We've been invited to bid on a national postal operator's framework for the servo motors on its parcel sorting lines, about 5,000 a year. It buys by tender: offers that miss the standard mounting sizes are thrown out, and the price is fixed for the term. So I want a works cost of about 340 euros. We need a three-phase synchronous motor for their 400 V drives: 7.7 N m at 3,000 rpm (2.4 kW), with short peaks of 38 N m. The diverters reverse all day, so keep rotor inertia under 5.5 kg cm². They don't need a holding brake.

The mounting is DIN 42948 form A: 100 mm square, pilot 95 j6 by 3 mm, four 9 mm holes on a 115 mm circle. The shaft end is plain, 19 k6 by 40 mm, with an M6 centre thread. The belt pulls 650 N sideways at the middle of it, with up to 121 N pushing inward. Bearings should last 20,000 hours at full speed. There's 280 mm behind the mounting face, 115 mm of width with the connectors facing the rear, and 105 mm from the shaft axis to the top of the connectors. One technician fits it, so 8.5 kg at most. IP64, class F, still air up to 40 °C, no fan.

Their cables end in M23 plugs, 8-pole for power and 17-pole for signals, and must be able to leave to the rear, the outer side or the front, set by hand. The drives read an EnDat encoder with sine and cosine tracks, and a Pt1000 in the winding. Their workshops must be able to change the encoder without pulling the rotor. We're a small motor maker: our winding machine's needle is 2.4 mm wide, and we have nobody to insert or lace coils by hand.

---

**What the belt and the drive ask for**

The belt force acts 20 mm ahead of the mounting face. With bearing centres at 17.5 and 184 mm behind it, the front bearing carries 650 × 204 / 166.5 = 796 N and the rear one 146 N. Peak torque is five times the rated torque, so it sizes the joints, while the rated torque sizes the cooling. At 3,000 rpm the motor's own voltage must stay below the 400 V supply, with room left for the winding's drop.

**The mounting bolts fix the stator**

The four M8 bolts stand 57.5 mm from the axis, inside a 100 mm square. Their heads need channels along the body, and the roots of these channels come to 50.0 mm from the axis. A 100 mm stator would leave no wall there. A 90 mm stator leaves 5.0 mm, so 90 mm it is, and the torque comes from length: a 50 mm bore and a 120 mm stack. Rated torque then asks for 7.7 / (2 × 236 cm³) = 16 kPa of shear at the gap, which is modest for a motor without a fan.

**Coils that a needle can wind**

A distributed winding runs smoothly, but 36 slots in this bore lie only 4.4 mm apart. Its overlapping end turns lengthen the motor, and the coils have to be inserted and laced by hand. I take twelve slots and ten poles, with one coil on each tooth. The end turns stand only 10.4 mm out in front.

With about 1.0 T in the gap, a tooth carries 1.16 mWb, or 1.5 T in its 6.4 mm width. Four coils of 36 turns in series, in two pairs 30° out of step, give about 179 V a phase at 250 Hz, so 310 V between lines. That is 1.7 N m/A, and the rated torque takes about 4.5 A. The 1.0 mm wire lies in four nested layers, which leave a lane of 3.26 mm between neighbouring coils. The slot mouth is 3.2 mm, so the 2.4 mm needle passes.

A phase holds 41 m of wire, or 0.91 ohm cold. Hot, the copper loses about 80 W at rated torque.

Class F decides the insulation: polyester film faced with aramid paper in the slots, and glass-filled PPS bobbins at the tooth ends. A ring-shaped board behind the end turns joins the 24 coil ends in star, which saves hand wiring. Ordinary FR4 is rated for only about 130 °C, and class F means 155 °C. So the board must become glass-reinforced polyimide, ordered with a rating of at least 155 °C, though it costs more; FR4 is still drawn.

**A light rotor that keeps its magnets**

Forty NdFeB arcs, 3 mm thick, lie on a laminated core of 42.4 mm. Ten holes in the core take out 0.15 kg. Core 2.2, magnets 1.7, and shaft and the rest 0.8 make about 4.7 kg cm².

A metal sleeve over the magnets would carry eddy currents, so a glass band of 0.25 mm holds them instead. At 3,000 rpm they load it with only about 4 MPa. The rotor measures 48.9 mm over the band, which leaves 0.55 mm of running gap. Two tabs on each sheet key the core to the C45 shaft, and aluminium plates close both ends.

**Which bearing holds the shaft**

If the front bearing located the shaft, all the difference in growth between steel shaft and aluminium body would reach the encoder: 11.4 × 10⁻⁶ × 166 mm × 80 K = 0.15 mm. So the rear bearing, a 6203, is clamped, and the front one, a 6204, floats on a wave spring of 180 N. An O-ring in the front seat keeps its outer ring from creeping.

With the spring's push, the front bearing's equivalent load is 806 N. Rated at 12.7 kN, it lasts (12,700 / 806)³ million turns, or about 21,700 hours. The rear one takes spring and thrust together, 301 N. Its equivalent load is about 560 N, and it lasts about 27,000 hours.

Bending at the front bearing is 24.4 N m, which gives 31 MPa in the 20 mm journal. Peak torque gives 28 MPa of shear in the 19 mm end. Even tripled for the collar's sharp corner, they combine to 174 MPa, under C45's 250 or so in reversed bending.

**A body from a bar, with cast ends**

A die-cast barrel would save a joint. But 1° of draft over 160 mm makes the wall 2.8 mm thicker at one end, all to be bored away, and its die is large. The cost aim settles it: the housing is a sawn 6063 extrusion, with the bolt channels already in its section. The front flange and rear shield carry hubs and ribs, and the encoder cover is a closed cup, so all three are die-cast in A380 and machined only where they mate. Whether these dies and the stamping tools pay at 5,000 a year is still to be costed.

The housing is shrunk onto the stator with 0.1 mm of interference. Aluminium outgrows steel, so the fit alone lets go near 117 °C, and at the slack limit of 0.04 mm near 60 °C. A coat of retaining compound therefore carries the torque: 38 N m over 339 cm² at 45 mm radius is 0.025 MPa. The hot housing's outward pull on the bond has yet to be worked out.

Eight M5 screws hold the flange and four the rear shield, each on a spigot with an O-ring.

**Leads, sockets and the encoder**

Two bought M23 angled sockets sit side by side on the rear shield and swivel by hand. The three phase leads and the sensor's pair pass through a window in the shield to the power socket. The earth lead runs from that socket to a boss in the shield. Twelve fine leads in twisted pairs run from the encoder to the other socket. A clip on a cast post holds each bundle, and a rib parts them.

The encoder is a bought 56 mm unit with its own bearings. One M5 screw draws its taper into the shaft, and three M3 screws hold its spring coupling.

**Order of assembly**

1. The stator is wound, joined to its board and impregnated.
2. The housing is heated to 180 °C, which opens its bore by 0.34 mm, and the stator goes in from behind.
3. The rear shield follows with its bearing already clamped.
4. A fixture guides the rotor in from the front against the magnets' pull. A retaining ring secures it from behind, and the flange closes the front.
5. Sockets, clips, encoder and cover come last.

To change an encoder, the workshop takes off the cover's four screws, the plug and four more screws.

**Check against the brief**

- 7.7 N m at 3,000 rpm on 400 V: not shown yet. The motor's own 310 V leaves 90 V, but the winding's inductive drop and the temperature in still air at 40 °C are to be worked out, then tested.
- 38 N m peak: to be tested. I estimate 42 N m at 36 A. The power socket is rated at 30 A, so this stays open: its maker must allow the buyer's peaks, or 38 N m must be reached within 30 A.
- Inertia under 5.5 kg cm²: met, about 4.7.
- Flange and shaft sizes: met, with 100 mm square, 95 j6 × 3, 9 mm holes on 115, and 19 k6 × 40 with M6. The channels admit M8 washers of 15 mm, not the common 16: the buyer must accept them, or the channels must widen.
- 650 N, 121 N and 20,000 hours: met by bearing rating, 21,700 hours at the worse bearing. Grease life is to be tested.
- Room: met, with 250 mm behind the face, 101 mm of width and 91.5 mm above the axis. A socket turned sideways reaches 58 mm from the axis, just past half the allowed width.
- 8.5 kg: met by estimate, about 7.5 kg.
- IP64: to be tested. At the shaft only the front bearing's contact seals keep dust and water out. A seat for a 20 × 35 × 6 lip seal is there, left empty to save friction and cost; if the test fails, the seal must go in.
- Class F: missed as drawn, until the FR4 board gives way to polyimide. The film and the bobbins are chosen for its 155 °C, but the whole insulation still has to be tested together.
- Cable directions: met. Each socket turns through 252° once its neighbour is turned aside.
- EnDat and Pt1000: met with bought units.
- Encoder change: the rotor stays in place, but the new encoder must be aligned to the winding's voltage. A 1:10 taper locks itself, so how easily the old one comes off is to be tested. Its shaft still needs a thread for a forcing screw.
- Needle and hand labour: met. The needle has 0.4 mm on each side in the slot mouth.
- 340 euros: not costed. Parts, tools and labour must be priced before the bid. The extruded housing, needle-wound coils, ring board and bearing seals serve it.

design.py (build123d, millimetres) builds the pieces and their assembly, and ends with product, the parts list, where each made piece names the folder of its shop programs. Its other words: bodies: what moves as one, the first standing still; joins: how the copies of a body hold; joints: a tree, each at 0 in the pose drawn; after: joints that move first; flexible: thin and springy; order: each copy with the way it comes from, and how far; show: about six seconds of the product at work; stands: false if it is held, hung or bolted down; mounted: what a wall, door or bench holds; along: threaded on before the wire is fixed; window: a spring in windows of both bodies; part_of: the larger machine; in_place: wound, tied or threaded where it sits; carries: the load of its use; yearly: how many are made in a year; spec: the ratings, loads, sizes and flows of such a product; drives: what moves each axis; tools: tool points with their payload; harnesses: wires and cables with their ends, holds and runs, cut to length; tolerances: datums, sizes and fits that matter, by piece. Part 1 of 2:

FILE: design.py
"""Synchronous servo motor in the 100 frame: ten poles, twelve tooth coils, optical encoder, two swivel sockets.

Pieces on the motor's axis have their z along it, toward the rear, and their y upward.
Names that end in _AT are distances behind the flange's mounting face.
"""
from math import copysign, cos, radians, sin, tan

from build123d import *


# Body section
AXIS_H = 50.5
CHANNEL, CHANNEL_R, EDGE_R = 33, 8, 1.5             # corner channels for the mounting bolts
GROOVE_FLOOR, GROOVE_WALL, GROOVE_R = 40.6, 23.6, 5  # grooves for the rear screws
SCREW_FAR, SCREW_NEAR = 45, 29
DRAFT, CORE_DRAFT, STOCK, ROOT_R = 1, 2.5, 0.5, 0.6  # die castings

# Front flange, DIN 42948 form A
FLANGE, FLANGE_R, EAR_T, FLANGE_L = 100, 9, 10, 18
PILOT_D, PILOT_H, BOLT_CIRCLE, BOLT_HOLE = 95, 3, 115, 9
DISH_D, DISH_AT = 82, 1.5
NOTCH_W, NOTCH_DEPTH, NOTCH_R, SCREW_HOLE = 9.5, 5.7, 1, 5.5
SEAL_SEAT_D, LIP_D, LIP_AT = 35, 32, 7.5            # seat for the optional shaft seal, 20 x 35 x 6 in DIN 3760 form A
SPRING_AT, FRONT_BEARING_AT, FRONT_HUB_AT = 8.5, 10.5, 24.5
FRONT_HUB_D, HUB_BEVEL, WEB_T, RIB_T = 55, 2.5, 3.5, 3  # the bevel keeps the hub 3 from the end turns
CREEP_RING_AT, CREEP_RING_D = 20.5, 49.4            # groove for the O-ring that keeps the outer ring from creeping

# Housing and its two spigot joints
HOUSING_L = 160
SHIELD_AT = FLANGE_L + HOUSING_L
TUBE_BORE, REGISTER_D, REGISTER_L, LEAD_IN, SEAT_LEAD_IN = 88.4, 91, 6, 0.6, 0.4
REAR_REGISTER_L = 20                                # it guides the stator in and clears the board's pads
SPIGOT_D, SPIGOT_L, SPIGOT_BORE, SPIGOT_BEVEL = 90.96, 5, 85.6, 1.3
ORING_BORE, CORD, ORING_ROOT, ORING_W, ORING_IN = 88, 1.5, 88.7, 2, 2.5
SCREW_THREAD, SCREW_DRILL = 15, 18
DOWEL_D, DOWEL_L, DOWEL_HOLE, PIN_FIT = 3, 8, 3.2, 0.02
DOWEL_X, DOWEL_Y, DOWEL_IN = 46.5, 19.5, 5
POCKET_FAR, POCKET_NEAR, POCKET_D, PIN_D = 45.6, 21, 4.8, 4  # cored pockets; one takes the clocking pin
FLANGE_POCKETS = [(POCKET_FAR, POCKET_NEAR, POCKET_D, 14), (46.7, 14, 3.2, 12), (38, 30.2, 3.2, 12)]  # x, y, diameter, depth

# Rear shield
SHIELD_L, LEDGE_T, PAD_STOCK = 33, 9, 0.9
SHIELD_ROOM_D, SHIELD_ROOF, PLATE_IN = 90.4, 43.7, 1
REAR_HUB_D, REAR_HUB_IN, SHOULDER_D = 49, 15, 34
CLAMP_D, CLAMP_BORE, CLAMP_T, CLAMP_HOLE = 57, 35, 2.5, 3.4  # bearing plate
CLAMP_NIP = 0.15                                    # the outer ring stands so far proud of its hub
CLAMP_CIRCLE, CLAMP_ANGLES, CLAMP_BOSS_D, CLAMP_BOSS_IN = 48, (0, 120, 240), 6, 11
POST_CIRCLE, POST_D, POST_IN, POST_ANGLES = 64, 7.5, 22, (90, 210, 330)
WINDOW_R, WINDOW_ANGLE, WINDOW_L, WINDOW_W = 35.5, 63, 19, 10
EARTH_R, EARTH_ANGLE, EARTH_BOSS_D, EARTH_IN = 35, -70, 10, 9
LUG_T, WASHER_T = 0.8, 0.5
CLIP_ANGLES, CLIP_BORES = (30, 150), (4.8, 3.2)     # power and feedback leads
CLIP_IN, CLIP_REACH, CLIP_W, CLIP_T = 17, 7, 6, 1
PORT_D, PORT_DEPTH = 16, 16
FOOT_THREAD, FOOT_DRILL, POST_THREAD, POST_DRILL = 4.8, 5.8, 7, 9
# Cored pockets of one side: x, y, diameter, depth
FRONT_POCKETS = [(POCKET_FAR, POCKET_NEAR, POCKET_D, 8), (POCKET_FAR, -POCKET_NEAR, POCKET_D, 8), (28, 41.4, 4.8, 19),
                 (27.6, -43.2, 5.5, 21), (20.5, -45.7, 4.4, 16)]
REAR_POCKETS = [(23.8, 44.4, 4, 8), (23.6, -44.5, 4, 10), (SCREW_NEAR, SCREW_FAR, 2.9, 8), (SCREW_NEAR, -SCREW_FAR, 2.9, 8)]
COVER_THREAD, COVER_DRILL = 7.6, 8.7

# Encoder cover
COVER_L, COVER_HALF, COVER_EAR_T, COVER_HOLE = 39, 50.2, 3.5, 4.5
COVER_AT = SHIELD_AT + SHIELD_L
COVER_ROOM_D, COVER_WALL = 89.5, 3
COVER_ORING_BORE, FACE_GROOVE = 91.5, 1.15          # the groove's inner wall stretches its 90 ring, which so stays in

# M23 swivel sockets
SOCKET_X, SOCKET_AT = 16.7, 191
FOOT, FOOT_T, FOOT_HOLES, COLLAR_D, COLLAR_H = 25.7, 2.2, 19.8, 26, 11
NECK_D, BARREL_D, BARREL_H, ELBOW_H, ELBOW_W = 24.2, 27, 27.4, 41, 25.4
BARREL_END, ELBOW_END, MOUTH_END, MOUTH_BORE = 22, 29, 41.5, 20
LID_SEAM, SEAM_W = [(-14, 14.8), (-10, 14.8), (1, 26), (24, 26)], 0.3  # along the barrel, and above the pad
NECK_BORE, BARREL_BORE = 17, 19                     # the leads' way through the elbow

# Rating label
LABEL_L, LABEL_H, LABEL_T, LABEL_R, LABEL_AT = 96, 27, 0.1, 2, 85.5

# Shaft, its end to DIN 748
END_D, END_L, CENTRE_D = 19.01, 40, 8               # 19 k6
CENTRE_THREAD, CENTRE_DRILL = 16, 20
FRONT_BEARING, REAR_BEARING = (20, 47, 14, 28.6), (17, 40, 12, 24.4)  # bore, outside, width, inner ring
FRONT_JOURNAL, REAR_JOURNAL, FRONT_SEAT, REAR_SEAT = 20.01, 17.01, 47.01, 40.01  # k5 and H6
SHAFT_COLLAR_D, CORE_SEAT_D, SHAFT_NECK_D = 28, 25, 21.5
PLATE_SEAT_D, PLATE_SEAT_L = 25.5, 3.7              # the front end plate passes the core's seat freely and grips only here
CORE_SEAT_END, SHAFT_END = 160.5, 197
KEY_W, KEY_DEPTH = 4, 1.5
SHAFT_RING_D, SHAFT_RING_T, SHAFT_RING_W = 16.2, 1, 1.1  # DIN 471
TAPER_D, TAPER_L, TAPER_DRILL = 9.25, 12, 7.5       # 1:10 encoder taper
TAPER_THREAD, TAPER_HOLE = 21, 24

# Stator
STACK_AT, STACK_L, SHEET, PUNCH_R = 35, 120, 0.5, 0.3
SHEETS = round(STACK_L / SHEET)
STACK_END = STACK_AT + STACK_L
TEETH, STATOR_D, STATOR_BORE, SHRINK_FIT = 12, 90, 50, 0.1
TOOTH_W, SLOT_TOP, SLOT_FLOOR, SLOT_MOUTH, SLOT_R = 6.4, 26.3, 40.5, 3.2, 0.6
TOOTH_PITCH = 360 / TEETH
PEG_R, PEG_HOLE, PEG_D, PEG_L = 42.7, 2, 1.8, 2.5
# The wedge laps the liner's lips: round them, and round the liner's ends, it is over 3 from wire to iron.
FILM, LINER_OVER, WEDGE_T, WEDGE_W = 0.25, 3, 0.5, 6.6
LINER_L = STACK_L + 2 * LINER_OVER
BARRIER_L, BARRIER_OVER, BARRIER_FOOT = 143.5, 11, 2  # it parts the end turns too
COPPER, WIRE = 1, 1.09                              # bare, and over its grade 2 enamel to IEC 60317-13
# 36 turns in four nested layers leave a lane as wide as the slot's mouth for the winder's needle of 2.4.
WIRE_PITCH, LAYER_PITCH, FIRST_TURN_R, FIRST_LAYER = 1.1, 0.96, 39.3, 4
LAYERS = [range(0, 11), range(10, -1, -1), range(0, 9), range(4, -1, -1)]  # places, from the yoke inward
# Behind the stack each layer rides across the one below, and these turns across a change of layer too.
LAYER_RIDE, TURN_RIDES = 0.2, {10: 0.7, 11: 1.3, 12: 0.5, 21: 0.6, 22: 1.2, 23: 0.4, 29: 0.1, 30: 1.3, 33: 0.9, 34: 1.2}
LEADS, LEAD_JOG, LEAD_SLOT = [(40.4, FIRST_LAYER), (40.4, -7.5)], 4, 1.05  # a coil's start and finish, in the bobbin's slots
CHEEK_T, INNER_CHEEK, OUTER_CHEEK, BOBBIN_END = 1.5, 27.2, 39.9, 43.8
SADDLE_H = LINER_OVER + FIRST_LAYER - (WIRE + TOOTH_W) / 2
FRONT_CHEEK_H, FRONT_CHEEK_W, REAR_CHEEK_H, REAR_CHEEK_W, REAR_CHEEK_T = 10, 16, 13, 18.4, 2.2
BOARD_PEG_R, BOARD_PEG_D, BOARD_PEG_L, BOARD_PEG_POINT = 42, 1.6, 3, 1.2  # the pegs pilot the board before the leads meet it
BOARD_D, BOARD_BORE, BOARD_T, LEAD_OUT = 88, 51, 1.6, 1
BOARD_AT = STACK_END + REAR_CHEEK_H
COIL_HOLE, BOARD_PEG_HOLE, PHASE_HOLE = 1.4, 1.8, 1.6
PHASE_PADS = [(34.2, 15), (31, 73), (34.2, 135)]    # radius and angle of U, V, W: each between two coils of its own phase
SENSOR_COIL, SENSOR_SIZE, SENSOR_OUT = 2, (2, 3.6, 14), 3
SENSOR_R = 35.5                                     # along the tooth: it lies flat on three outer turns, clear of the yoke
COIL_FLANK = FIRST_LAYER + (len(LAYERS) - 1) * LAYER_PITCH + WIRE / 2
SENSOR_WAY, SENSOR_HOLE = (38, 73), 3               # where its leads pass through the board
SENSOR_ANGLE = SENSOR_COIL * TOOTH_PITCH

# Rotor
POLES, CORE_D, MAGNET_T, MAGNET_ARC, MAGNET_ROWS = 10, 42.4, 3, 31, 4
MAGNET_L = STACK_L / MAGNET_ROWS
MAGNET_D = CORE_D + 2 * MAGNET_T
CORE_BORE, TAB_W, TAB_H, NOSE_W, NOSE_H = 25.04, 3.96, 1.3, 1.7, 0.8
CORE_HOLE_R, CORE_HOLE_D = 16.5, 4.5                # holes that cut the inertia
PLATE_T, PLATE_FIT, RIM_L, RIM_D, RIM_BORE = 4, 0.08, 8, 45.8, 42
RAMP_FROM, RAMP_TO, BAND_T, BAND_OVER, BAND_END_D = 0.5, 2.5, 0.25, 6, 46.8
BAND_RING_BORE, BAND_RING_L, BAND_RING_T, RIM_LIP_D = 46.9, 6, 1, 47

# Encoder
ENCODER_AT = SHIELD_AT + POST_IN
ENCODER_D, ENCODER_L, COUPLING_T, ENCODER_SHAFT_D, ENCODER_SCREW_IN = 56, 40, 0.6, 12, 29
PLUG_R, PLUG_IN, PLUG_ANGLE = 15, 35, 175

# Limits of the fits, from the size as drawn
END_LIMITS, PILOT_LIMITS = [-0.008, 0.005], [-0.009, 0.013]  # 19 k6 of DIN 748, 95 j6 of DIN 42948
SEAT_LIMITS, SPIGOT_LIMITS = [-0.01, 0.006], [0, 0.022]  # the seats come to 47 H6 and 40 H6
STATOR_LIMITS, STATOR_SEAT_BAND, JOURNAL_BAND, PLATE_BAND = [-0.048, 0.048], "JS6", "h5", "H7"

REAR_BEARING_AT = SHIELD_AT
SHAFT_RING_AT = REAR_BEARING_AT + REAR_BEARING[2]
FRONT_SCREWS = [(sx * a, sy * b) for a, b in ((SCREW_FAR, SCREW_NEAR), (SCREW_NEAR, SCREW_FAR))
                for sx, sy in ((1, 1), (-1, 1), (-1, -1), (1, -1))]
REAR_SCREWS, COVER_SCREWS = FRONT_SCREWS[:4], FRONT_SCREWS[4:]
CLOCKING_PIN, COVER_DOWELS = (POCKET_FAR, -POCKET_NEAR), [(DOWEL_X, -DOWEL_Y), (-DOWEL_X, DOWEL_Y)]
PORTS = [(side * SOCKET_X, SOCKET_AT - SHIELD_AT) for side in (1, -1)]
FOOT_SCREWS = [(x + sx * FOOT_HOLES / 2, z + sz * FOOT_HOLES / 2) for x, z in PORTS for sx in (1, -1) for sz in (1, -1)]
UP = (Align.CENTER, Align.CENTER, Align.MIN)
DOWN = (Align.CENTER, Align.CENTER, Align.MAX)


def polar(radius, angle):
    return radius * cos(radians(angle)), radius * sin(radians(angle))


def lean(height, angle=CORE_DRAFT):
    return height * tan(radians(angle))


def outline(corners, plane=Plane.XY):
    """A sketch through corners (x, y), or (x, y, radius) where they are rounded."""
    with BuildSketch(plane) as sketch:
        with BuildLine():
            Polyline([corner[:2] for corner in corners], close=True)
        make_face()
        for x, y, radius in (corner for corner in corners if len(corner) == 3):
            fillet(sketch.vertices().sort_by_distance((x, y, 0))[0], radius)
    return sketch.sketch


def half_section(corners):
    """A sketch through corners (radius, z), to be revolved."""
    return outline(corners, Plane.XZ)


def fourfold(quarter):
    """The corners of the first quadrant, repeated round the axis."""
    return [(c * x - s * y, s * x + c * y, *rest) for c, s in ((1, 0), (0, 1), (-1, 0), (0, -1)) for x, y, *rest in quarter]


def body_corners(half):
    return fourfold([(half, CHANNEL, EDGE_R), (CHANNEL, CHANNEL, CHANNEL_R), (CHANNEL, half, EDGE_R)])


def grooved_outline(half, plane, grooves):
    """The body's section with a groove behind the head of each of these screws."""
    with BuildSketch(plane) as sketch:
        add(outline(body_corners(half)))
        for x, y in grooves:
            spots = [(GROOVE_FLOOR + 15, GROOVE_WALL + 15), (half, GROOVE_WALL), (GROOVE_FLOOR, CHANNEL)]
            spots = spots if abs(x) > abs(y) else [spot[::-1] for spot in spots]
            middle, *crests = [(copysign(u, x), copysign(v, y), 0) for u, v in spots]
            with Locations(middle):
                RectangleRounded(30, 30, GROOVE_R, mode=Mode.SUBTRACT)
            fillet([sketch.vertices().sort_by_distance(crest)[0] for crest in crests], EDGE_R)
    return sketch.sketch


def drafted(sketch, height, angle=DRAFT):
    """An extrusion along z whose walls lean inward from the sketch."""
    way = (0, 0, 1 if height > 0 else -1)
    with BuildPart() as body:
        extrude(sketch, abs(height), dir=way)
        draft(body.faces() - body.faces().filter_by(Plane.XY), Plane(sketch.face().center(), z_dir=way), angle)
    return body.part


def drilled(drill, depth, thread=0, thread_depth=0):
    """A blind hole down from z = 0 with the drill's point, and its thread at the major diameter."""
    mouth = [(thread / 2, 0), (thread / 2, -thread_depth), (drill / 2, -thread_depth)] if thread else [(drill / 2, 0)]
    with BuildPart() as hole:
        revolve(half_section([(0, 0), *mouth, (drill / 2, -depth), (0, -depth - lean(drill / 2, 20))]), Axis.Z)
    return hole.part


def spigot_corners(face, way):
    """The turned spigot on a shield's face, with its O-ring groove and lead-in, from the root to the tip."""
    r, root = SPIGOT_D / 2, ORING_ROOT / 2
    near, far = ORING_IN - ORING_W / 2, ORING_IN + ORING_W / 2
    steps = [(r, 0), (r, near), (root, near), (root, far), (r, far), (r, SPIGOT_L - 0.4), (r - 0.4, SPIGOT_L)]
    return [(radius, face + way * height) for radius, height in steps]


def flange_casting():
    parting = Plane.XY.offset(-STOCK)
    nose, back, floor = -PILOT_H - STOCK, FLANGE_L + STOCK, DISH_AT + WEB_T
    tip, hub = back + SPIGOT_L, FRONT_HUB_AT + STOCK
    with BuildPart() as casting:
        with BuildSketch(parting):
            RectangleRounded(FLANGE, FLANGE, FLANGE_R)
        extrude(amount=EAR_T + STOCK, taper=DRAFT)
        extrude(outline(body_corners(FLANGE / 2), parting), back + STOCK, taper=DRAFT)
        # Pilot and spigot
        pilot, spigot = PILOT_D / 2 + STOCK, SPIGOT_D / 2 + STOCK
        revolve(half_section([(0, nose), (pilot, nose), (pilot + lean(PILOT_H), -STOCK),
                              (spigot + lean(SPIGOT_L), back), (spigot, tip), (0, tip)]), Axis.Z)
        # Dish
        revolve(half_section([(0, nose), (DISH_D / 2, nose), (DISH_D / 2 - 0.6, DISH_AT, 1), (0, DISH_AT)]), Axis.Z, mode=Mode.SUBTRACT)
        # Bearing hub, and the ring-shaped hollow round it
        with Locations((0, 0, back)):
            Cylinder(FRONT_HUB_D / 2 + 2, hub - back, align=UP)
        deep, bevel = lean(hub - floor, 1.6), HUB_BEVEL + STOCK
        revolve(half_section([(FRONT_HUB_D / 2 - bevel, hub), (FRONT_HUB_D / 2, hub - bevel), (FRONT_HUB_D / 2 + deep, floor, 1.5),
                              (SPIGOT_BORE / 2 - deep, floor, 1), (SPIGOT_BORE / 2, hub)]), Axis.Z, mode=Mode.SUBTRACT)
        # Eight ribs
        with BuildSketch(Plane.XY.offset(floor - 1)):
            with PolarLocations((FRONT_HUB_D + SPIGOT_BORE) / 4, 8, 22.5):
                Rectangle(18, RIB_T + 0.5)
        extrude(amount=FLANGE_L - floor, taper=CORE_DRAFT)
        fillet(casting.edges(Select.NEW), ROOT_R)
        # Cored bearing seat and shaft opening
        seat, lip, mouth = FRONT_SEAT / 2 - 0.3, LIP_D / 2 - STOCK, SEAL_SEAT_D / 2 - STOCK
        revolve(half_section([(0, DISH_AT), (mouth, DISH_AT), (mouth - 0.4, LIP_AT - STOCK), (lip - 0.2, LIP_AT - STOCK),
                              (lip, SPRING_AT + STOCK), (seat - 0.7, SPRING_AT + STOCK), (seat, hub), (0, hub)]), Axis.Z, mode=Mode.SUBTRACT)
        # Cored leads for the mounting holes and the screws
        with Locations(parting):
            with PolarLocations(BOLT_CIRCLE / 2, 4, 45):
                Cone(BOLT_HOLE / 2 - 0.9, BOLT_HOLE / 2 - 0.3, EAR_T + STOCK, align=UP, mode=Mode.SUBTRACT)
            with Locations(*FRONT_SCREWS):
                Cone(SCREW_HOLE / 2 - 1, SCREW_HOLE / 2 - 0.25, back + STOCK, align=UP, mode=Mode.SUBTRACT)
            with PolarLocations(SCREW_FAR - 0.7, 4), Locations((0, SCREW_NEAR), (0, -SCREW_NEAR)):
                Cone(NOTCH_W / 2 - 0.8, NOTCH_W / 2 - 1.15, NOTCH_DEPTH, align=UP, mode=Mode.SUBTRACT)
        # Pockets in the heavy places beside the screws
        for far, near, diameter, depth in FLANGE_POCKETS:
            with Locations((0, 0, back)), PolarLocations(far, 4), Locations((0, near), (0, -near)):
                Cone(diameter / 2 - lean(depth, 2), diameter / 2, depth, align=DOWN, mode=Mode.SUBTRACT)
    return casting.part


def make_front_flange():
    out = FLANGE
    with BuildPart() as flange:
        add(flange_casting())
        # Mounting face and pilot
        revolve(half_section([(0, -5), (out, -5), (out, 0), (PILOT_D / 2, 0), (PILOT_D / 2, 0.5 - PILOT_H),
                              (PILOT_D / 2 - 0.5, -PILOT_H), (0, -PILOT_H)]), Axis.Z, mode=Mode.SUBTRACT)
        # Joint face, spigot and hub face
        gap = (FRONT_HUB_D + SPIGOT_BORE) / 4
        revolve(half_section([(out, FLANGE_L), *spigot_corners(FLANGE_L, 1), (gap, FLANGE_L + SPIGOT_L), (gap, FRONT_HUB_AT),
                              (0, FRONT_HUB_AT), (0, 30), (out, 30)]), Axis.Z, mode=Mode.SUBTRACT)
        # Seal seat, lip and bearing seat
        seal, seat = SEAL_SEAT_D / 2, FRONT_SEAT / 2
        revolve(half_section([(0, 0), (seal + 0.6 + DISH_AT, 0), (seal, DISH_AT + 0.6), (seal, LIP_AT), (LIP_D / 2, LIP_AT),
                              (LIP_D / 2, SPRING_AT), (seat, SPRING_AT), (seat, FRONT_HUB_AT - 0.5), (seat + 0.5, FRONT_HUB_AT),
                              (0, FRONT_HUB_AT)]), Axis.Z, mode=Mode.SUBTRACT)
        with Locations((0, 0, CREEP_RING_AT)):
            Cylinder(CREEP_RING_D / 2, ORING_W, mode=Mode.SUBTRACT)
        # Notches for the screw heads, blended into the sides
        side, half = FLANGE / 2 - SCREW_FAR, NOTCH_W / 2
        flank = [(0, half), (side, half, NOTCH_R), (side, half + 2), (side + 2, half + 2)]
        with BuildSketch():
            with PolarLocations(SCREW_FAR, 4), Locations((0, SCREW_NEAR), (0, -SCREW_NEAR)):
                Circle(half)
                add(outline([(x, -y, *rest) for x, y, *rest in flank] + flank[::-1]))
        extrude(amount=NOTCH_DEPTH, mode=Mode.SUBTRACT)
        with Locations(*FRONT_SCREWS):
            Hole(SCREW_HOLE / 2)
        with PolarLocations(BOLT_CIRCLE / 2, 4, 45):
            Hole(BOLT_HOLE / 2)
    return flange.part


def make_housing():
    seat, shoulder = (STATOR_D - SHRINK_FIT) / 2, STACK_AT - FLANGE_L
    register, end = REGISTER_D / 2, HOUSING_L
    with BuildPart() as housing:
        extrude(outline(body_corners(AXIS_H)), HOUSING_L)
        # A register at each end, and the stator's seat with its shoulder
        revolve(half_section([(0, 0), (register + LEAD_IN, 0), (register, LEAD_IN), (register, REGISTER_L), (TUBE_BORE / 2, REGISTER_L),
                              (TUBE_BORE / 2, shoulder), (seat, shoulder), (seat, end - REAR_REGISTER_L - SEAT_LEAD_IN),
                              (seat + SEAT_LEAD_IN, end - REAR_REGISTER_L), (register, end - REAR_REGISTER_L),
                              (register, end - LEAD_IN), (register + LEAD_IN, end), (0, end)]), Axis.Z, mode=Mode.SUBTRACT)
        tapped, reamed = drilled(4.2, SCREW_DRILL, 5, SCREW_THREAD), drilled(PIN_D - 0.2, DOWEL_IN + 1, PIN_D - PIN_FIT, DOWEL_IN)
        for places, z, turn in ((FRONT_SCREWS, 0, 180), (REAR_SCREWS, end, 0)):
            with Locations(*[(x, y, z) for x, y in places]):
                add(tapped, rotation=(turn, 0, 0), mode=Mode.SUBTRACT)
            with Locations((*CLOCKING_PIN, z)):
                add(reamed, rotation=(turn, 0, 0), mode=Mode.SUBTRACT)
    return housing.part


def window_outline(plane, grow=0):
    """The way for the stator's leads through the rear shield."""
    with BuildSketch(plane) as sketch:
        with PolarLocations(WINDOW_R, 1, WINDOW_ANGLE):
            SlotOverall(WINDOW_L + grow, WINDOW_W + grow, rotation=90)
    return sketch.sketch


def post(diameter, height):
    """A cast post that stands on z = 0, with draft and a rounded root."""
    root = diameter / 2 + lean(height)
    with BuildPart() as body:
        revolve(half_section([(0, -1), (root + 2, -1), (root, 0, ROOT_R), (diameter / 2, height), (0, height)]), Axis.Z)
    return body.part


def port_cores():
    """The ports for the leads as cast, before they are drilled."""
    length = PORT_DEPTH + 1
    with BuildPart() as cores:
        with Locations(*[Location((x, AXIS_H + 2, z), (-90, 0, 0)) for x, z in PORTS]):
            Cone(PORT_D / 2 - 0.3 - lean(length), PORT_D / 2 - 0.3, length, align=DOWN)
    return cores.part


def shield_casting():
    parting = Plane.XY.offset(-STOCK)
    back, floor = SHIELD_L + STOCK, PLATE_IN + WEB_T
    tip, nose, mouth = -SPIGOT_L - STOCK, CLAMP_NIP - STOCK, SPIGOT_BORE / 2 + 0.4
    hub, spigot, pad = REAR_HUB_D / 2, SPIGOT_D / 2 + STOCK, AXIS_H + PAD_STOCK
    with BuildPart() as casting:
        # Body, grooved at its sides, with stock on the socket pad
        with BuildSketch(parting, mode=Mode.PRIVATE) as body:
            add(grooved_outline(AXIS_H, Plane.XY, REAR_SCREWS))
            add(outline([(CHANNEL, CHANNEL), (CHANNEL, pad, EDGE_R), (-CHANNEL, pad, EDGE_R), (-CHANNEL, CHANNEL)]))
        add(drafted(body.sketch, back + STOCK))
        # Screw ledges
        extrude(outline(body_corners(AXIS_H), parting), LEDGE_T + STOCK, taper=DRAFT)
        # Wiring chamber
        with BuildSketch(Plane.XY.offset(back), mode=Mode.PRIVATE) as room:
            with Locations(Rot(0, 0, 90)):
                Circle(SHIELD_ROOM_D / 2)
            split(bisect_by=Plane.ZX.offset(SHIELD_ROOF), keep=Keep.BOTTOM)
            fillet(room.vertices(), 10)
        add(drafted(room.sketch, floor - back, 2), mode=Mode.SUBTRACT)
        fillet(casting.edges().filter_by_position(Axis.Z, floor - 0.01, floor + 0.01), 1.5)
        # Spigot, and the recess for the leads behind the connection board
        revolve(half_section([(0, tip), (spigot, tip), (spigot + lean(SPIGOT_L), -STOCK), (0, -STOCK)]), Axis.Z)
        revolve(half_section([(0, tip), (mouth + SPIGOT_BEVEL, tip), (mouth, tip + SPIGOT_BEVEL), (SPIGOT_BORE / 2, PLATE_IN, 0.8),
                              (CLAMP_D / 2 + 0.4, PLATE_IN, 0.8), (CLAMP_D / 2, nose), (0, nose)]), Axis.Z, mode=Mode.SUBTRACT)
        # Bearing hub
        revolve(half_section([(0, floor - 1), (hub + 3, floor - 1), (hub + 3, floor), (hub + 0.2, floor, 1.5),
                              (hub - 0.4, REAR_HUB_IN, 1.5), (0, REAR_HUB_IN)]), Axis.Z)
        # Two ribs from hub to wall, which also part power from signals
        with BuildSketch(Plane.XY.offset(floor - 1)):
            with PolarLocations(POST_CIRCLE / 2 + 1.5, 2, POST_ANGLES[0]):
                Rectangle(23, RIB_T + 0.5)
        extrude(amount=REAR_HUB_IN - floor - 1, taper=CORE_DRAFT)
        fillet(casting.edges(Select.NEW), ROOT_R)
        # Bosses for the bearing plate's screws
        with Locations(*[(*polar(CLAMP_CIRCLE / 2, a), floor) for a in CLAMP_ANGLES]):
            add(post(CLAMP_BOSS_D, CLAMP_BOSS_IN - floor))
        # Posts for the encoder, the earth lug and two cable clips
        for places, diameter, top in (([polar(POST_CIRCLE / 2, a) for a in POST_ANGLES], POST_D, POST_IN),
                                      ([polar(EARTH_R, EARTH_ANGLE)], EARTH_BOSS_D, EARTH_IN),
                                      ([polar(POST_CIRCLE / 2, a) for a in CLIP_ANGLES], CLIP_W, CLIP_IN)):
            with Locations(*[(x, y, floor) for x, y in places]):
                add(post(diameter, top + STOCK - floor))
        # Cored bearing seat, lead window and screw holes
        seat, shoulder = REAR_SEAT / 2 - 0.3, REAR_BEARING[2] - STOCK
        revolve(half_section([(0, nose), (seat, nose), (seat - 0.7, shoulder), (SHOULDER_D / 2 - 0.7, shoulder),
                              (SHOULDER_D / 2 - 0.4, REAR_HUB_IN), (0, REAR_HUB_IN)]), Axis.Z, mode=Mode.SUBTRACT)
        loft([window_outline(Plane.XY.offset(PLATE_IN), -0.7), window_outline(Plane.XY.offset(floor))], mode=Mode.SUBTRACT)
        with Locations(*[(x, y, -STOCK) for x, y in REAR_SCREWS]):
            Cone(SCREW_HOLE / 2 - 0.8, SCREW_HOLE / 2 - 0.25, LEDGE_T + STOCK, align=UP, mode=Mode.SUBTRACT)
        # Pockets beside the screws and in the corners of both pads
        for pockets, z, turn in ((FRONT_POCKETS, -STOCK, 0), (REAR_POCKETS, back, 180)):
            for x, y, diameter, depth in pockets:
                with Locations((x, y, z), (-x, y, z)):
                    Cone(diameter / 2, diameter / 2 - lean(depth, 2), depth, rotation=(turn, 0, 0), align=UP, mode=Mode.SUBTRACT)
        add(port_cores(), mode=Mode.SUBTRACT)
    return casting.part


def make_rear_shield():
    out, gap = FLANGE, (CLAMP_D + SPIGOT_BORE) / 4
    seat, shoulder = REAR_SEAT / 2, REAR_BEARING[2]
    with BuildPart() as shield:
        add(shield_casting())
        # Joint face, spigot and hub face
        revolve(half_section([(out, 0), *spigot_corners(0, -1), (gap, -SPIGOT_L), (gap, CLAMP_NIP), (0, CLAMP_NIP),
                              (0, -10), (out, -10)]), Axis.Z, mode=Mode.SUBTRACT)
        # Bearing seat, and the threads for its plate
        revolve(half_section([(0, CLAMP_NIP), (seat + 0.5, CLAMP_NIP), (seat, CLAMP_NIP + 0.5), (seat, shoulder),
                              (SHOULDER_D / 2, shoulder), (SHOULDER_D / 2, POST_IN), (0, POST_IN)]), Axis.Z, mode=Mode.SUBTRACT)
        with Locations(*[polar(CLAMP_CIRCLE / 2, a) for a in CLAMP_ANGLES]):
            add(drilled(2.5, POST_DRILL, 3, POST_THREAD), rotation=(180, 0, 0), mode=Mode.SUBTRACT)
        # Cover face and socket pad
        split(bisect_by=Plane.XY.offset(SHIELD_L), keep=Keep.BOTTOM)
        split(bisect_by=Plane.ZX.offset(AXIS_H), keep=Keep.BOTTOM)
        with Locations(*[(x, y, 0) for x, y in REAR_SCREWS]):
            Cylinder(SCREW_HOLE / 2, LEDGE_T, align=UP, mode=Mode.SUBTRACT)
        # Threads and dowel holes for the cover
        with Locations(*[(x, y, SHIELD_L) for x, y in COVER_SCREWS]):
            add(drilled(3.3, COVER_DRILL, 4, COVER_THREAD), mode=Mode.SUBTRACT)
        with Locations(*[(x, y, SHIELD_L) for x, y in COVER_DOWELS]):
            add(drilled(DOWEL_D - 0.2, DOWEL_IN + 1, DOWEL_D - PIN_FIT, DOWEL_IN), mode=Mode.SUBTRACT)
        # Faced and tapped posts and earth boss
        with Locations(*[(*polar(POST_CIRCLE / 2, a), top) for angles, top in ((POST_ANGLES, POST_IN), (CLIP_ANGLES, CLIP_IN)) for a in angles]):
            Cylinder(POST_D / 2 + 1, 1, align=UP, mode=Mode.SUBTRACT)
            add(drilled(2.5, POST_DRILL, 3, POST_THREAD), mode=Mode.SUBTRACT)
        with Locations((*polar(EARTH_R, EARTH_ANGLE), EARTH_IN)):
            Cylinder(EARTH_BOSS_D / 2 + 1, 1, align=UP, mode=Mode.SUBTRACT)
            Cylinder(2, EARTH_IN, align=DOWN, mode=Mode.SUBTRACT)
        # Ports and threads for the sockets
        with Locations(*[Location((x, AXIS_H, z), (-90, 0, 0)) for x, z in PORTS]):
            Cylinder(PORT_D / 2, PORT_DEPTH, align=DOWN, mode=Mode.SUBTRACT)
        with Locations(*[Location((x, AXIS_H, z), (-90, 0, 0)) for x, z in FOOT_SCREWS]):
            add(drilled(2.05, FOOT_DRILL, 2.5, FOOT_THREAD), mode=Mode.SUBTRACT)
    return shield.part


def make_bearing_plate():
    with BuildPart() as plate:
        Cylinder(CLAMP_D / 2, CLAMP_T, align=UP)
        Hole(CLAMP_BORE / 2)
        with Locations(*[polar(CLAMP_CIRCLE / 2, a) for a in CLAMP_ANGLES]):
            Hole(CLAMP_HOLE / 2)
    return plate.part


def cover_casting():
    parting = Plane.XY.offset(-STOCK)
    room, floor = COVER_ROOM_D / 2, COVER_L - COVER_WALL
    with BuildPart() as casting:
        add(drafted(grooved_outline(COVER_HALF, parting, FRONT_SCREWS), COVER_L + STOCK))
        fillet(casting.edges().group_by(Axis.Z)[-1], 0.6)
        # Ears for its four screws
        add(drafted(grooved_outline(COVER_HALF, parting, REAR_SCREWS), COVER_EAR_T + STOCK))
        # Room for the encoder
        revolve(half_section([(0, -STOCK), (room, -STOCK), (room - lean(floor, 1.7), floor, 2), (0, floor)]), Axis.Z, mode=Mode.SUBTRACT)
    return casting.part


def make_encoder_cover():
    with BuildPart() as cover:
        add(cover_casting())
        split(bisect_by=Plane.XY, keep=Keep.TOP)
        # O-ring groove
        with BuildSketch():
            Circle(COVER_ORING_BORE / 2 + ORING_W)
            Circle(COVER_ORING_BORE / 2, mode=Mode.SUBTRACT)
        extrude(amount=FACE_GROOVE, mode=Mode.SUBTRACT)
        with Locations(*COVER_SCREWS):
            Hole(COVER_HOLE / 2)
        with Locations(*COVER_DOWELS):
            add(drilled(DOWEL_HOLE, DOWEL_L / 2), rotation=(180, 0, 0), mode=Mode.SUBTRACT)
    return cover.part


def make_rating_label():
    with BuildPart() as label:
        with BuildSketch():
            RectangleRounded(LABEL_L, LABEL_H, LABEL_R)
        extrude(amount=LABEL_T)
    return label.part


def make_shaft():
    end, front, collar, seat = END_D / 2, FRONT_JOURNAL / 2, SHAFT_COLLAR_D / 2, CORE_SEAT_D / 2
    neck, rear, groove = SHAFT_NECK_D / 2, REAR_JOURNAL / 2, SHAFT_RING_D / 2
    collar_from, collar_to = FRONT_BEARING_AT + FRONT_BEARING[2], STACK_AT - PLATE_T
    step, step_to = PLATE_SEAT_D / 2, collar_to + PLATE_SEAT_L
    with BuildPart() as shaft:
        revolve(half_section([
            (0, -END_L), (end - 0.8, -END_L), (end, 0.8 - END_L), (end, 0), (front, 0.5), (front, collar_from),
            (collar, collar_from), (collar, collar_to), (step, collar_to), (step, step_to - 0.5), (seat, step_to),
            (seat, CORE_SEAT_END - 1), (seat - 0.5, CORE_SEAT_END),
            (neck, CORE_SEAT_END), (neck, REAR_BEARING_AT), (rear, REAR_BEARING_AT), (rear, SHAFT_RING_AT), (groove, SHAFT_RING_AT),
            (groove, SHAFT_RING_AT + SHAFT_RING_W), (rear, SHAFT_RING_AT + SHAFT_RING_W), (rear, SHAFT_END - 1),
            (rear - 0.5, SHAFT_END), (0, SHAFT_END)]), Axis.Z)
        # Centre hole with the M6 thread of DIN 332 D and a plain 60 degree mouth
        with Locations(Location((0, 0, -END_L), (180, 0, 0))):
            add(drilled(5, CENTRE_DRILL, 6, CENTRE_THREAD), mode=Mode.SUBTRACT)
            Cone(0, CENTRE_D / 2, lean(CENTRE_D / 2, 60), align=DOWN, mode=Mode.SUBTRACT)
        # Taper and thread for the encoder
        with Locations((0, 0, SHAFT_END)):
            add(drilled(4.2, TAPER_HOLE, 5, TAPER_THREAD), mode=Mode.SUBTRACT)
            add(drilled(TAPER_DRILL, TAPER_L), mode=Mode.SUBTRACT)
            Cone((TAPER_D - TAPER_L / 10) / 2, TAPER_D / 2, TAPER_L, align=DOWN, mode=Mode.SUBTRACT)
        # Two keyways for the tabs of the rotor laminations
        for side in (1, -1):
            with BuildSketch(Plane((side * (seat - KEY_DEPTH), 0, (STACK_AT + CORE_SEAT_END) / 2), (0, 0, 1), (side, 0, 0))):
                SlotCenterToCenter(CORE_SEAT_END - STACK_AT, KEY_W)
            extrude(amount=KEY_DEPTH + 1, mode=Mode.SUBTRACT)
    return shaft.part


def slot_half_width(depth, inset=0):
    """Half the slot's width at a distance from the axis, with its flanks moved in by inset."""
    return lean(depth, TOOTH_PITCH / 2) - (TOOTH_W / 2 + inset) / cos(radians(TOOTH_PITCH / 2))


def slot_corners(inset=0):
    """The four rounded corners of a slot that lies along x, from under one tooth tip round to under the other."""
    top, floor = SLOT_TOP + inset, SLOT_FLOOR - inset
    return [(x, side * slot_half_width(x, inset), SLOT_R - inset) for x, side in ((top, -1), (floor, -1), (floor, 1), (top, 1))]


def open_slot_corners():
    """A slot with its mouth, which reaches into the bore."""
    tip = [(STATOR_BORE / 2 - 1, SLOT_MOUTH / 2), (SLOT_TOP, SLOT_MOUTH / 2)]
    return [*[(x, -y, PUNCH_R) for x, y in tip], *slot_corners(), *[(x, y, PUNCH_R) for x, y in tip[::-1]]]


def make_stator_lamination():
    with BuildPart() as lamination:
        with BuildSketch():
            Circle(STATOR_D / 2)
            Circle(STATOR_BORE / 2, mode=Mode.SUBTRACT)
            with PolarLocations(0, TEETH, TOOTH_PITCH / 2):
                add(outline(open_slot_corners()), mode=Mode.SUBTRACT)
            with PolarLocations(PEG_R, TEETH):
                Circle(PEG_HOLE / 2, mode=Mode.SUBTRACT)
        extrude(amount=SHEET)
    return lamination.part


def liner_corners(inset=0):
    """The liner's lips cover the tooth tips up to the slot's mouth."""
    return [(SLOT_TOP + inset, -SLOT_MOUTH / 2), *slot_corners(inset), (SLOT_TOP + inset, SLOT_MOUTH / 2)]


def make_slot_liner():
    with BuildPart() as liner:
        extrude(outline(liner_corners() + liner_corners(FILM)[::-1]), LINER_L)
    return liner.part


def make_slot_wedge():
    with BuildPart() as wedge:
        with Locations((SLOT_TOP + FILM + WEDGE_T / 2, 0, 0)):
            Box(WEDGE_T, WEDGE_W, LINER_L, align=UP)
    return wedge.part


def barrier_corners(inset=0):
    floor, side = SLOT_FLOOR - FILM - inset, inset - FILM / 2
    return [(SLOT_TOP + FILM + WEDGE_T, side), (floor, side, SLOT_R - inset), (floor, BARRIER_FOOT)]


def make_phase_barrier():
    with BuildPart() as barrier:
        extrude(outline(barrier_corners() + barrier_corners(FILM)[::-1]), BARRIER_L)
    return barrier.part


def bobbin(cheek_h, outer_t, outer_w):
    """The insulator on one end of a tooth that lies along x: a saddle between two cheeks, pegged into the yoke."""
    parting, start = Plane.XY.offset(SADDLE_H), INNER_CHEEK - CHEEK_T
    middle, span = (INNER_CHEEK + OUTER_CHEEK) / 2, OUTER_CHEEK - INNER_CHEEK
    with BuildPart() as end:
        # Foot, between the slot liners
        with BuildSketch(parting):
            with Locations((start, 0)):
                Rectangle(BOBBIN_END - start, TOOTH_W, align=(Align.MIN, Align.CENTER))
        extrude(amount=-SADDLE_H, taper=DRAFT)
        # Cheeks
        for x, thickness, width in ((start, CHEEK_T, TOOTH_W), (OUTER_CHEEK, outer_t, outer_w)):
            with BuildSketch(parting):
                with Locations((x, 0)):
                    Rectangle(thickness, width, align=(Align.MIN, Align.CENTER))
            extrude(amount=cheek_h - SADDLE_H, taper=DRAFT)
        # Saddle, cored from below
        with Locations((middle, 0, SADDLE_H)):
            Cylinder(TOOTH_W / 2, span + 1, 180, (90, 90, 0), align=(Align.CENTER, Align.MIN, Align.CENTER))
        with BuildSketch():
            with Locations((middle, 0)):
                RectangleRounded(span, TOOTH_W - 2 * CHEEK_T, 0.8)
        extrude(amount=SADDLE_H + 1.2, taper=5, mode=Mode.SUBTRACT)
        with Locations((PEG_R, 0, 0)):
            Cone(PEG_D / 2 - 0.1, PEG_D / 2, PEG_L, align=DOWN)
    return end.part


def make_front_bobbin():
    return bobbin(FRONT_CHEEK_H, CHEEK_T, FRONT_CHEEK_W)


def make_rear_bobbin():
    peg, point = BOARD_PEG_D / 2, REAR_CHEEK_H + BOARD_PEG_L
    with BuildPart() as end:
        add(bobbin(REAR_CHEEK_H, REAR_CHEEK_T, REAR_CHEEK_W))
        # Post with a pointed peg for the board
        with Locations((BOARD_PEG_R, 0, SADDLE_H)):
            Cone(1.5, 1.3, REAR_CHEEK_H - SADDLE_H, align=UP)
        with Locations((BOARD_PEG_R, 0, REAR_CHEEK_H)):
            Cone(peg, peg - 0.05, BOARD_PEG_L, align=UP)
        with Locations((BOARD_PEG_R, 0, point)):
            Cone(peg - 0.05, peg / 2, BOARD_PEG_POINT, align=UP)
        # Wire slots: they anchor the coil's start and finish, and hold them up to the board
        with Locations(*[(x + WIRE / 2, y, 0) for x, y in LEADS]):
            Box(2 * WIRE, LEAD_SLOT, REAR_CHEEK_H, align=(Align.MAX, Align.CENTER, Align.MIN), mode=Mode.SUBTRACT)
    return end.part


def coil_points():
    """The wire's way from start to finish; between points that are not in line along z it is an arc. The stack begins at z = 0."""
    turns = [(FIRST_TURN_R - (place + layer % 2 / 2) * WIRE_PITCH, FIRST_LAYER + layer * LAYER_PITCH, layer)
             for layer, places in enumerate(LAYERS) for place in places]
    front, rear, tip = -LINER_OVER, STACK_L + LINER_OVER, STACK_L + REAR_CHEEK_H + BOARD_T + LEAD_OUT
    crossings = [rear + layer * LAYER_RIDE + TURN_RIDES.get(k, 0) for k, (_, _, layer) in enumerate(turns[:-1])]
    wound = [spot for (x, y, _), start, stop in zip(turns, [rear, *crossings], [*crossings, rear])
             for spot in ((x, y, start), (x, y, front), (x, -y, front), (x, -y, stop))]
    start, finish = ([((x + u) / 2, (y + v) / 2, rear + LEAD_JOG / 2), (u, v, rear + LEAD_JOG), (u, v, tip)]
                     for (x, y, _), (u, v) in zip((wound[0], wound[-1]), LEADS))
    return start[::-1] + wound + finish


def make_coil():
    points = coil_points()
    with BuildPart() as coil:
        with BuildLine():
            last = Line(*points[:2])
            for a, b in zip(points[1:], points[2:]):
                last = Line(a, b) if a[:2] == b[:2] else TangentArc(a, b, tangent=last % 1)
        with BuildSketch(Plane(points[0])):
            Circle(WIRE / 2)
        sweep()
    return coil.part


def make_connection_board():
    with BuildPart() as board:
        with BuildSketch():
            Circle(BOARD_D / 2)
            Circle(BOARD_BORE / 2, mode=Mode.SUBTRACT)
            with Locations(polar(*SENSOR_WAY)):
                Circle(SENSOR_HOLE / 2, mode=Mode.SUBTRACT)
            with PolarLocations(0, TEETH), Locations(*LEADS):
                Circle(COIL_HOLE / 2, mode=Mode.SUBTRACT)
            with PolarLocations(BOARD_PEG_R, TEETH):
                Circle(BOARD_PEG_HOLE / 2, mode=Mode.SUBTRACT)
            with Locations(*[polar(*pad) for pad in PHASE_PADS]):
                Circle(PHASE_HOLE / 2, mode=Mode.SUBTRACT)
        extrude(amount=BOARD_T)
    return board.part


def make_rotor_lamination():
    with BuildPart() as lamination:
        with BuildSketch():
            Circle(CORE_D / 2)
            # Noses that space the magnets
            with PolarLocations(CORE_D / 2, POLES, 180 / POLES):
                RectangleRounded(2 * NOSE_H, NOSE_W, PUNCH_R)
            Circle(CORE_BORE / 2, mode=Mode.SUBTRACT)
            # Tabs that key the core to the shaft
            with PolarLocations(CORE_BORE / 2, 2):
                RectangleRounded(2 * TAB_H, TAB_W, PUNCH_R)
            with PolarLocations(CORE_HOLE_R, POLES):
                Circle(CORE_HOLE_D / 2, mode=Mode.SUBTRACT)
        extrude(amount=SHEET)
    return lamination.part


def rotor_end_plate(seat):
    bore, rim, lip = (seat - PLATE_FIT) / 2, RIM_D / 2, RIM_LIP_D / 2
    with BuildPart() as plate:
        revolve(half_section([(bore + 0.5, 0), (MAGNET_D / 2, 0), (MAGNET_D / 2, RAMP_FROM), (rim, RAMP_TO), (rim, BAND_OVER),
                              (lip, BAND_OVER), (lip, RIM_L - 0.4), (lip - 0.4, RIM_L), (RIM_BORE / 2, RIM_L), (RIM_BORE / 2, PLATE_T),
                              (bore + 0.5, PLATE_T), (bore, PLATE_T - 0.5), (bore, 0.5)]), Axis.Z)
    return plate.part


def make_front_end_plate():
    return rotor_end_plate(PLATE_SEAT_D)


def make_rear_end_plate():
    return rotor_end_plate(CORE_SEAT_D)


def make_band_ring():
    bore, out, deep = BAND_RING_BORE / 2, MAGNET_D / 2 + BAND_T, BAND_RING_L - BAND_RING_T
    with BuildPart() as ring:
        revolve(half_section([(bore + 0.3, -deep), (out, -deep), (out, BAND_RING_T), (RIM_BORE / 2, BAND_RING_T), (RIM_BORE / 2, 0),
                              (bore, 0), (bore, 0.6 - deep)]), Axis.Z)
    return ring.part


# Bought parts

def make_band():
    def skin(end, middle):
        front = [(end, -BAND_OVER), (end, -RAMP_TO), (middle, -RAMP_FROM)]
        return front + [(r, STACK_L - z) for r, z in front[::-1]]

    with BuildPart() as band:
        revolve(half_section(skin(RIM_D / 2, MAGNET_D / 2) + skin(BAND_END_D / 2, MAGNET_D / 2 + BAND_T)[::-1]), Axis.Z)
    return band.part


def make_magnet():
    with BuildPart() as magnet:
        with BuildSketch(Plane.XZ.rotated((0, 0, -MAGNET_ARC / 2))):
            with Locations((CORE_D / 2, 0)):
                Rectangle(MAGNET_T, MAGNET_L, align=Align.MIN)
        revolve(axis=Axis.Z, revolution_arc=MAGNET_ARC)
    return magnet.part


def make_temperature_sensor():
    with BuildPart() as sensor:
        Box(*SENSOR_SIZE, align=(Align.MAX, Align.CENTER, Align.MAX))
        fillet(sensor.edges().filter_by(Axis.Z), 0.5)
    return sensor.part


def ball_track(bore, outside):
    """The radius of a bearing's pitch circle, and that of its balls."""
    return (bore + outside) / 4, round(0.147 * (outside - bore), 1)


def make_inner_ring(bore, outside, width, land):
    with BuildPart() as ring:
        Cylinder(land / 2, width, align=UP)
        Hole(bore / 2)
        chamfer(ring.edges().filter_by(GeomType.CIRCLE).group_by(SortBy.RADIUS)[0], 0.5)
        with Locations((0, 0, width / 2)):
            Torus(*ball_track(bore, outside), mode=Mode.SUBTRACT)
    return ring.part


def make_outer_ring(bore, outside, width, land, gap):
    """The outer ring with the envelope of its balls and both shields or seals, which end this gap from the inner ring."""
    pitch, ball = ball_track(bore, outside)
    shoulder = 2 * pitch - land / 2
    with BuildPart() as ring:
        Cylinder(outside / 2, width, align=UP)
        chamfer(ring.edges().filter_by(GeomType.CIRCLE), 0.5)
        Hole(land / 2 + gap)
        with Locations((0, 0, 0), (0, 0, width)):
            Cylinder(shoulder + 0.8, 0.6, mode=Mode.SUBTRACT)
        with Locations((0, 0, width / 2)):
            Cylinder(shoulder, width - 3, mode=Mode.SUBTRACT)
            Torus(pitch + 0.05, ball - 0.02)
    return ring.part


def make_wave_spring():
    strip, waves = 0.5, 4
    rise = FRONT_BEARING_AT - SPRING_AT - strip + 0.2  # its crests press 0.2 into the bearing
    with BuildPart() as spring:
        with BuildLine() as rims:
            for radius in (20.1, 23):
                Spline([(*polar(radius, a), rise * (1 - cos(radians(waves * a))) / 2) for a in range(0, 360, 15)], periodic=True)
        extrude(Face.make_surface_from_curves(*rims.edges()), strip, dir=(0, 0, 1))
    return spring.part


def make_cable_clip(bore):
    """A P-clip: its screw stands on the origin, and its loop lies along y."""
    with BuildPart() as clip:
        with BuildSketch(Plane.XZ):
            with Locations((-CLIP_W / 2, 0)):
                Rectangle(CLIP_REACH + CLIP_W / 2, 2 * CLIP_T, align=Align.MIN)
            with Locations((CLIP_REACH, CLIP_T + bore / 2)):
                Circle(bore / 2 + CLIP_T)
                Circle(bore / 2, mode=Mode.SUBTRACT)
        extrude(amount=CLIP_W / 2, both=True)
        Hole(1.6)
    return clip.part


def make_shaft_ring():  # DIN 471
    with BuildPart() as ring:
        with BuildSketch():
            with Locations((0, -0.5)):
                Circle(SHAFT_RING_D / 2 + 1.8)
            Circle(SHAFT_RING_D / 2, mode=Mode.SUBTRACT)
            Polygon((0, 0), polar(15, 78), polar(15, 102), align=None, mode=Mode.SUBTRACT)
            with Locations(polar(10.2, 75), polar(10.2, 105)):
                Circle(1.9)
                Circle(0.85, mode=Mode.SUBTRACT)
        extrude(amount=SHAFT_RING_T)
    return ring.part

def make_encoder():
    with BuildPart() as encoder:
        # Spring coupling with three tabs
        with BuildSketch():
            Circle(ENCODER_D / 2 - 2)
            with PolarLocations(POST_CIRCLE / 2 - 5, 3, POST_ANGLES[0]):
                SlotCenterToCenter(10, POST_D)
            with PolarLocations(POST_CIRCLE / 2, 3, POST_ANGLES[0]):
                Circle(1.7, mode=Mode.SUBTRACT)
        extrude(amount=COUPLING_T)
        Cylinder(16, 4, align=UP)
        with Locations((0, 0, 4)):
            Cylinder(ENCODER_D / 2, ENCODER_L - 4, align=UP)
        chamfer(encoder.edges().group_by(Axis.Z)[-1], 1)
        Hole(ENCODER_SHAFT_D / 2 + 0.05)
        # Recess in the cap, with the twelve-pole header
        with Locations(Location((*polar(PLUG_R, PLUG_ANGLE), PLUG_IN), PLUG_ANGLE)):
            Box(20, 20, 12, align=(Align.MIN, Align.CENTER, Align.CENTER), mode=Mode.SUBTRACT)
            Box(10, 14.4, 5.4, mode=Mode.SUBTRACT)
    return encoder.part


def make_encoder_shaft():
    gauge, grip = SHAFT_END - ENCODER_AT, TAPER_L - 1
    with BuildPart() as shaft:
        revolve(half_section([(2.7, gauge - grip), ((TAPER_D - grip / 10) / 2, gauge - grip), (TAPER_D / 2, gauge), (TAPER_D / 2, -1),
                              (ENCODER_SHAFT_D / 2, -1), (ENCODER_SHAFT_D / 2, ENCODER_SCREW_IN), (2.7, ENCODER_SCREW_IN)]), Axis.Z)
    return shaft.part


def make_socket_foot():
    with BuildPart() as foot:
        with BuildSketch():
            RectangleRounded(FOOT, FOOT, 2.5)
        extrude(amount=FOOT_T)
        Cylinder(COLLAR_D / 2, COLLAR_H, align=UP)
        chamfer(foot.edges().group_by(Axis.Z)[-1], 0.5)
        # Lug on the collar's rim
        with BuildSketch(Plane.XZ.rotated((0, 0, -30))):
            with Locations((COLLAR_D / 2, COLLAR_H - 1)):
                Rectangle(0.8, 4, align=(Align.MAX, Align.MIN))
        revolve(axis=Axis.Z, revolution_arc=60)
        with Locations((0, 0, FOOT_T)):
            with GridLocations(FOOT_HOLES, FOOT_HOLES, 2, 2):
                Cylinder(2.5, COLLAR_H + 5, align=UP, mode=Mode.SUBTRACT)
                Hole(1.35)
        # Lead entry, seal groove and swivel seat
        Hole(NECK_BORE / 2)
        revolve(half_section([(9.75, 0), (11.75, 0), (11.75, FACE_GROOVE), (9.75, FACE_GROOVE)]), Axis.Z, mode=Mode.SUBTRACT)
        with Locations((0, 0, COLLAR_H)):
            Cylinder(10, 3.5, align=DOWN, mode=Mode.SUBTRACT)
    return foot.part


def elbow_shell(inset=0):
    """The elbow's outside, or the floor of its seam at an inset."""
    half, nose, cheek = ELBOW_W / 2 - inset, inset - 12.6, -4
    with BuildPart() as shell:
        # Barrel with its flat-topped roof
        with BuildSketch(Plane.XZ.offset(-BARREL_END)):
            with Locations((0, BARREL_H)):
                Circle(BARREL_D / 2 - inset)
            with Locations((0, ELBOW_H - inset)):
                Polygon((-11, -6), (11, -6), (5, 0), (-5, 0), align=None)
        extrude(amount=BARREL_END - nose)
        # Rounded back, and flat cheeks with a recess for each latch
        with BuildSketch():
            with BuildLine():
                ThreePointArc((-half, cheek), (0, nose), (half, cheek))
                Polyline((half, cheek), (half, 9), (half - 2, 9), (half - 2, 13), (half + 2, 13), (half + 2, BARREL_END),
                         (-half - 2, BARREL_END), (-half - 2, 13), (2 - half, 13), (2 - half, 9), (-half, 9), (-half, cheek))
            make_face()
        extrude(amount=ELBOW_H, mode=Mode.INTERSECT)
        # Neck, fluted above the screws
        with BuildSketch(Plane.XY.offset(COLLAR_H)):
            Circle(NECK_D / 2 - inset)
            with GridLocations(FOOT_HOLES, FOOT_HOLES, 2, 2):
                Circle(2.5 + inset, mode=Mode.SUBTRACT)
        extrude(amount=BARREL_H - COLLAR_H)
    return shell.part


def make_socket_elbow():
    """Its z is the swivel's axis, from the foot's underside; the mouth points along y."""
    with BuildPart() as seam:
        extrude(outline(LID_SEAM + [(y - SEAM_W / 2, z + SEAM_W) for y, z in LID_SEAM[::-1]], Plane.YZ), BARREL_D, both=True)
        add(elbow_shell(SEAM_W), mode=Mode.SUBTRACT)
    with BuildPart() as elbow:
        add(elbow_shell())
        add(seam.part, mode=Mode.SUBTRACT)
        # Latch ribs in both recesses
        with Locations(Location((0, 11, BARREL_H), (-90, 0, 0))):
            Cylinder(12.4, 1.6)
        with Locations((0, 0, COLLAR_H)):
            Cylinder(9.97, 3.4, align=DOWN)
        with Locations(Location((0, BARREL_END, BARREL_H), (-90, 0, 0))):
            Cylinder(12.1, ELBOW_END - BARREL_END, align=UP)
            Cylinder(MOUTH_BORE / 2 + 1, ELBOW_END - BARREL_END, align=UP, mode=Mode.SUBTRACT)
            # The leads' way to the insert
            Cylinder(BARREL_BORE / 2, BARREL_END + 3, align=DOWN, mode=Mode.SUBTRACT)
        Cylinder(NECK_BORE / 2, BARREL_H + 6, align=UP, mode=Mode.SUBTRACT)
        # The line across the roof, and the pocket for the coding tag
        with Locations((0, 2, ELBOW_H)):
            Box(12, 0.5, 0.6, mode=Mode.SUBTRACT)
        with Locations((0, BARREL_END - 4, ELBOW_H)):
            Box(4, 4, 1, mode=Mode.SUBTRACT)
    return elbow.part


def make_socket_mouth(contacts):
    """The M23 x 1 sleeve with its insert; contacts: x, y and diameter of each pin."""
    length, seat = MOUTH_END - BARREL_END, ELBOW_END - BARREL_END
    with BuildPart() as mouth:
        revolve(half_section([(0, 0), (MOUTH_BORE / 2 + 1, 0), (MOUTH_BORE / 2 + 1, seat), (11.7, seat), (11.7, seat + 6), (11.5, seat + 6.5),
                              (11.5, length - 0.8), (10.7, length), (MOUTH_BORE / 2, length), (MOUTH_BORE / 2, seat), (0, seat)]), Axis.Z)
        # Pins and the key
        for x, y, diameter in contacts:
            with Locations((x, y, seat)):
                Cylinder(diameter / 2, 9, align=UP)
        with Locations((0, -MOUTH_BORE / 2, seat)):
            Box(1.6, 1.6, 11, align=UP)
    return mouth.part


POWER_PINS = {"2": (0, -1, 2), **{pin: (*polar(6, 200 + 70 * k), 2) for k, pin in enumerate("143")},
              **{pin: (*polar(6.3, 30 + 40 * k), 1) for k, pin in enumerate("ABCD")}}
FEEDBACK_PINS = {**{str(k + 1): (*polar(6.5, 30 * k - 60), 1) for k in range(11)},
                 **{str(k + 12): (*polar(3.2, 72 * k - 54), 1) for k in range(5)}, "17": (0, 0, 1)}


def make_power_mouth():
    return make_socket_mouth(POWER_PINS.values())


def make_feedback_mouth():
    return make_socket_mouth(FEEDBACK_PINS.values())


def make_cap_screw(size, length, head, key):  # ISO 4762
    with BuildPart() as screw:
        Cylinder(head / 2, size, align=UP)
        Cylinder(size / 2, length, align=DOWN)
        rims = screw.edges().filter_by(GeomType.CIRCLE).sort_by(Axis.Z)
        chamfer([rims[0], rims[-1]], size / 10)
        with BuildSketch(Plane.XY.offset(size)):
            RegularPolygon(key / 2, 6, major_radius=False)
        extrude(amount=-0.55 * size, mode=Mode.SUBTRACT)
    return screw.part


def make_dowel(diameter):
    with BuildPart() as dowel:
        Cylinder(diameter / 2, DOWEL_L, align=UP)
        chamfer(dowel.edges().filter_by(GeomType.CIRCLE), 0.3)
    return dowel.part


def make_earth_washer():  # DIN 137, pressed flat
    with BuildPart() as washer:
        Cylinder(4.5, WASHER_T, align=UP)
        Hole(2.15)
    return washer.part


def make_o_ring(bore):
    with BuildPart() as ring:
        Torus((bore + CORD) / 2, CORD / 2)
    return ring.part


MOTOR = Plane((0, 0, AXIS_H), x_dir=(-1, 0, 0), z_dir=(0, 1, 0)).location


def rearward(at, x=0, y=0, turn=0):
    """A place at a distance behind the mounting face, with z toward the rear."""
    return MOTOR * Location((x, y, at), turn)


def forward(at, x=0, y=0, turn=0):
    return rearward(at, x, y, turn) * Rot(180, 0, 0)


def on_pad(side, height=0):
    """Side -1 is the power socket, side 1 the feedback socket."""
    return Location((side * SOCKET_X, SOCKET_AT, 2 * AXIS_H + height))


def in_barrel(side):
    return on_pad(side) * Location((0, BARREL_END, BARREL_H), (-90, 0, 0))


def on_post(angle, height=0):
    """A place on a cable clip's post, with x away from the motor's axis."""
    return rearward(SHIELD_AT + CLIP_IN + height, *polar(POST_CIRCLE / 2, angle), angle)


def on_coil(height=0):
    """A place over the flank of the sensor's coil, at the sensor's rear end, with x toward the wire."""
    return rearward(STACK_END + SENSOR_OUT, turn=SENSOR_ANGLE) * Location((SENSOR_R, COIL_FLANK + height, 0), -90)


if __name__ == "__main__":
    stator_sheet, rotor_sheet = make_stator_lamination(), make_rotor_lamination()
    liner, wedge, barrier, coil = make_slot_liner(), make_slot_wedge(), make_phase_barrier(), make_coil()
    front_bobbin, rear_bobbin = make_front_bobbin(), make_rear_bobbin()
    magnet, band_ring, small_screw = make_magnet(), make_band_ring(), make_cap_screw(3, 8, 5.5, 2.5)
    foot, elbow, dowel, pin = make_socket_foot(), make_socket_elbow(), make_dowel(DOWEL_D), make_dowel(PIN_D)
    shield_seal, socket_seal = make_o_ring(ORING_BORE), make_o_ring(20)
    flange_screw, shield_screw = make_cap_screw(5, 25, 8.5, 4), make_cap_screw(5, 20, 8.5, 4)
    cover_screw, coupling_screw, socket_screw = make_cap_screw(4, 10, 7, 3), make_cap_screw(3, 6, 5.5, 2.5), make_cap_screw(2.5, 6, 4.5, 2)
    teeth = [k * TOOTH_PITCH for k in range(TEETH)]
    slots = [a + TOOTH_PITCH / 2 for a in teeth]
    poles = [k * 360 / POLES for k in range(POLES)]
    rows = [STACK_AT + k * MAGNET_L for k in range(MAGNET_ROWS)]
    assembly = Compound(children=[
        rearward(FLANGE_L) * make_housing(),  # Housing-1
        rearward(0) * make_front_flange(),  # Front flange-1
        rearward(SHIELD_AT) * make_rear_shield(),  # Rear shield-1
        rearward(COVER_AT) * make_encoder_cover(),  # Encoder cover-1
        Plane((AXIS_H, LABEL_AT, AXIS_H), (0, 1, 0), (1, 0, 0)).location * make_rating_label(),  # Rating label-1
        *[rearward(STACK_AT + k * SHEET) * stator_sheet for k in range(SHEETS)],  # Stator lamination
        *[rearward(STACK_AT - LINER_OVER, turn=a) * liner for a in slots],  # Slot liner
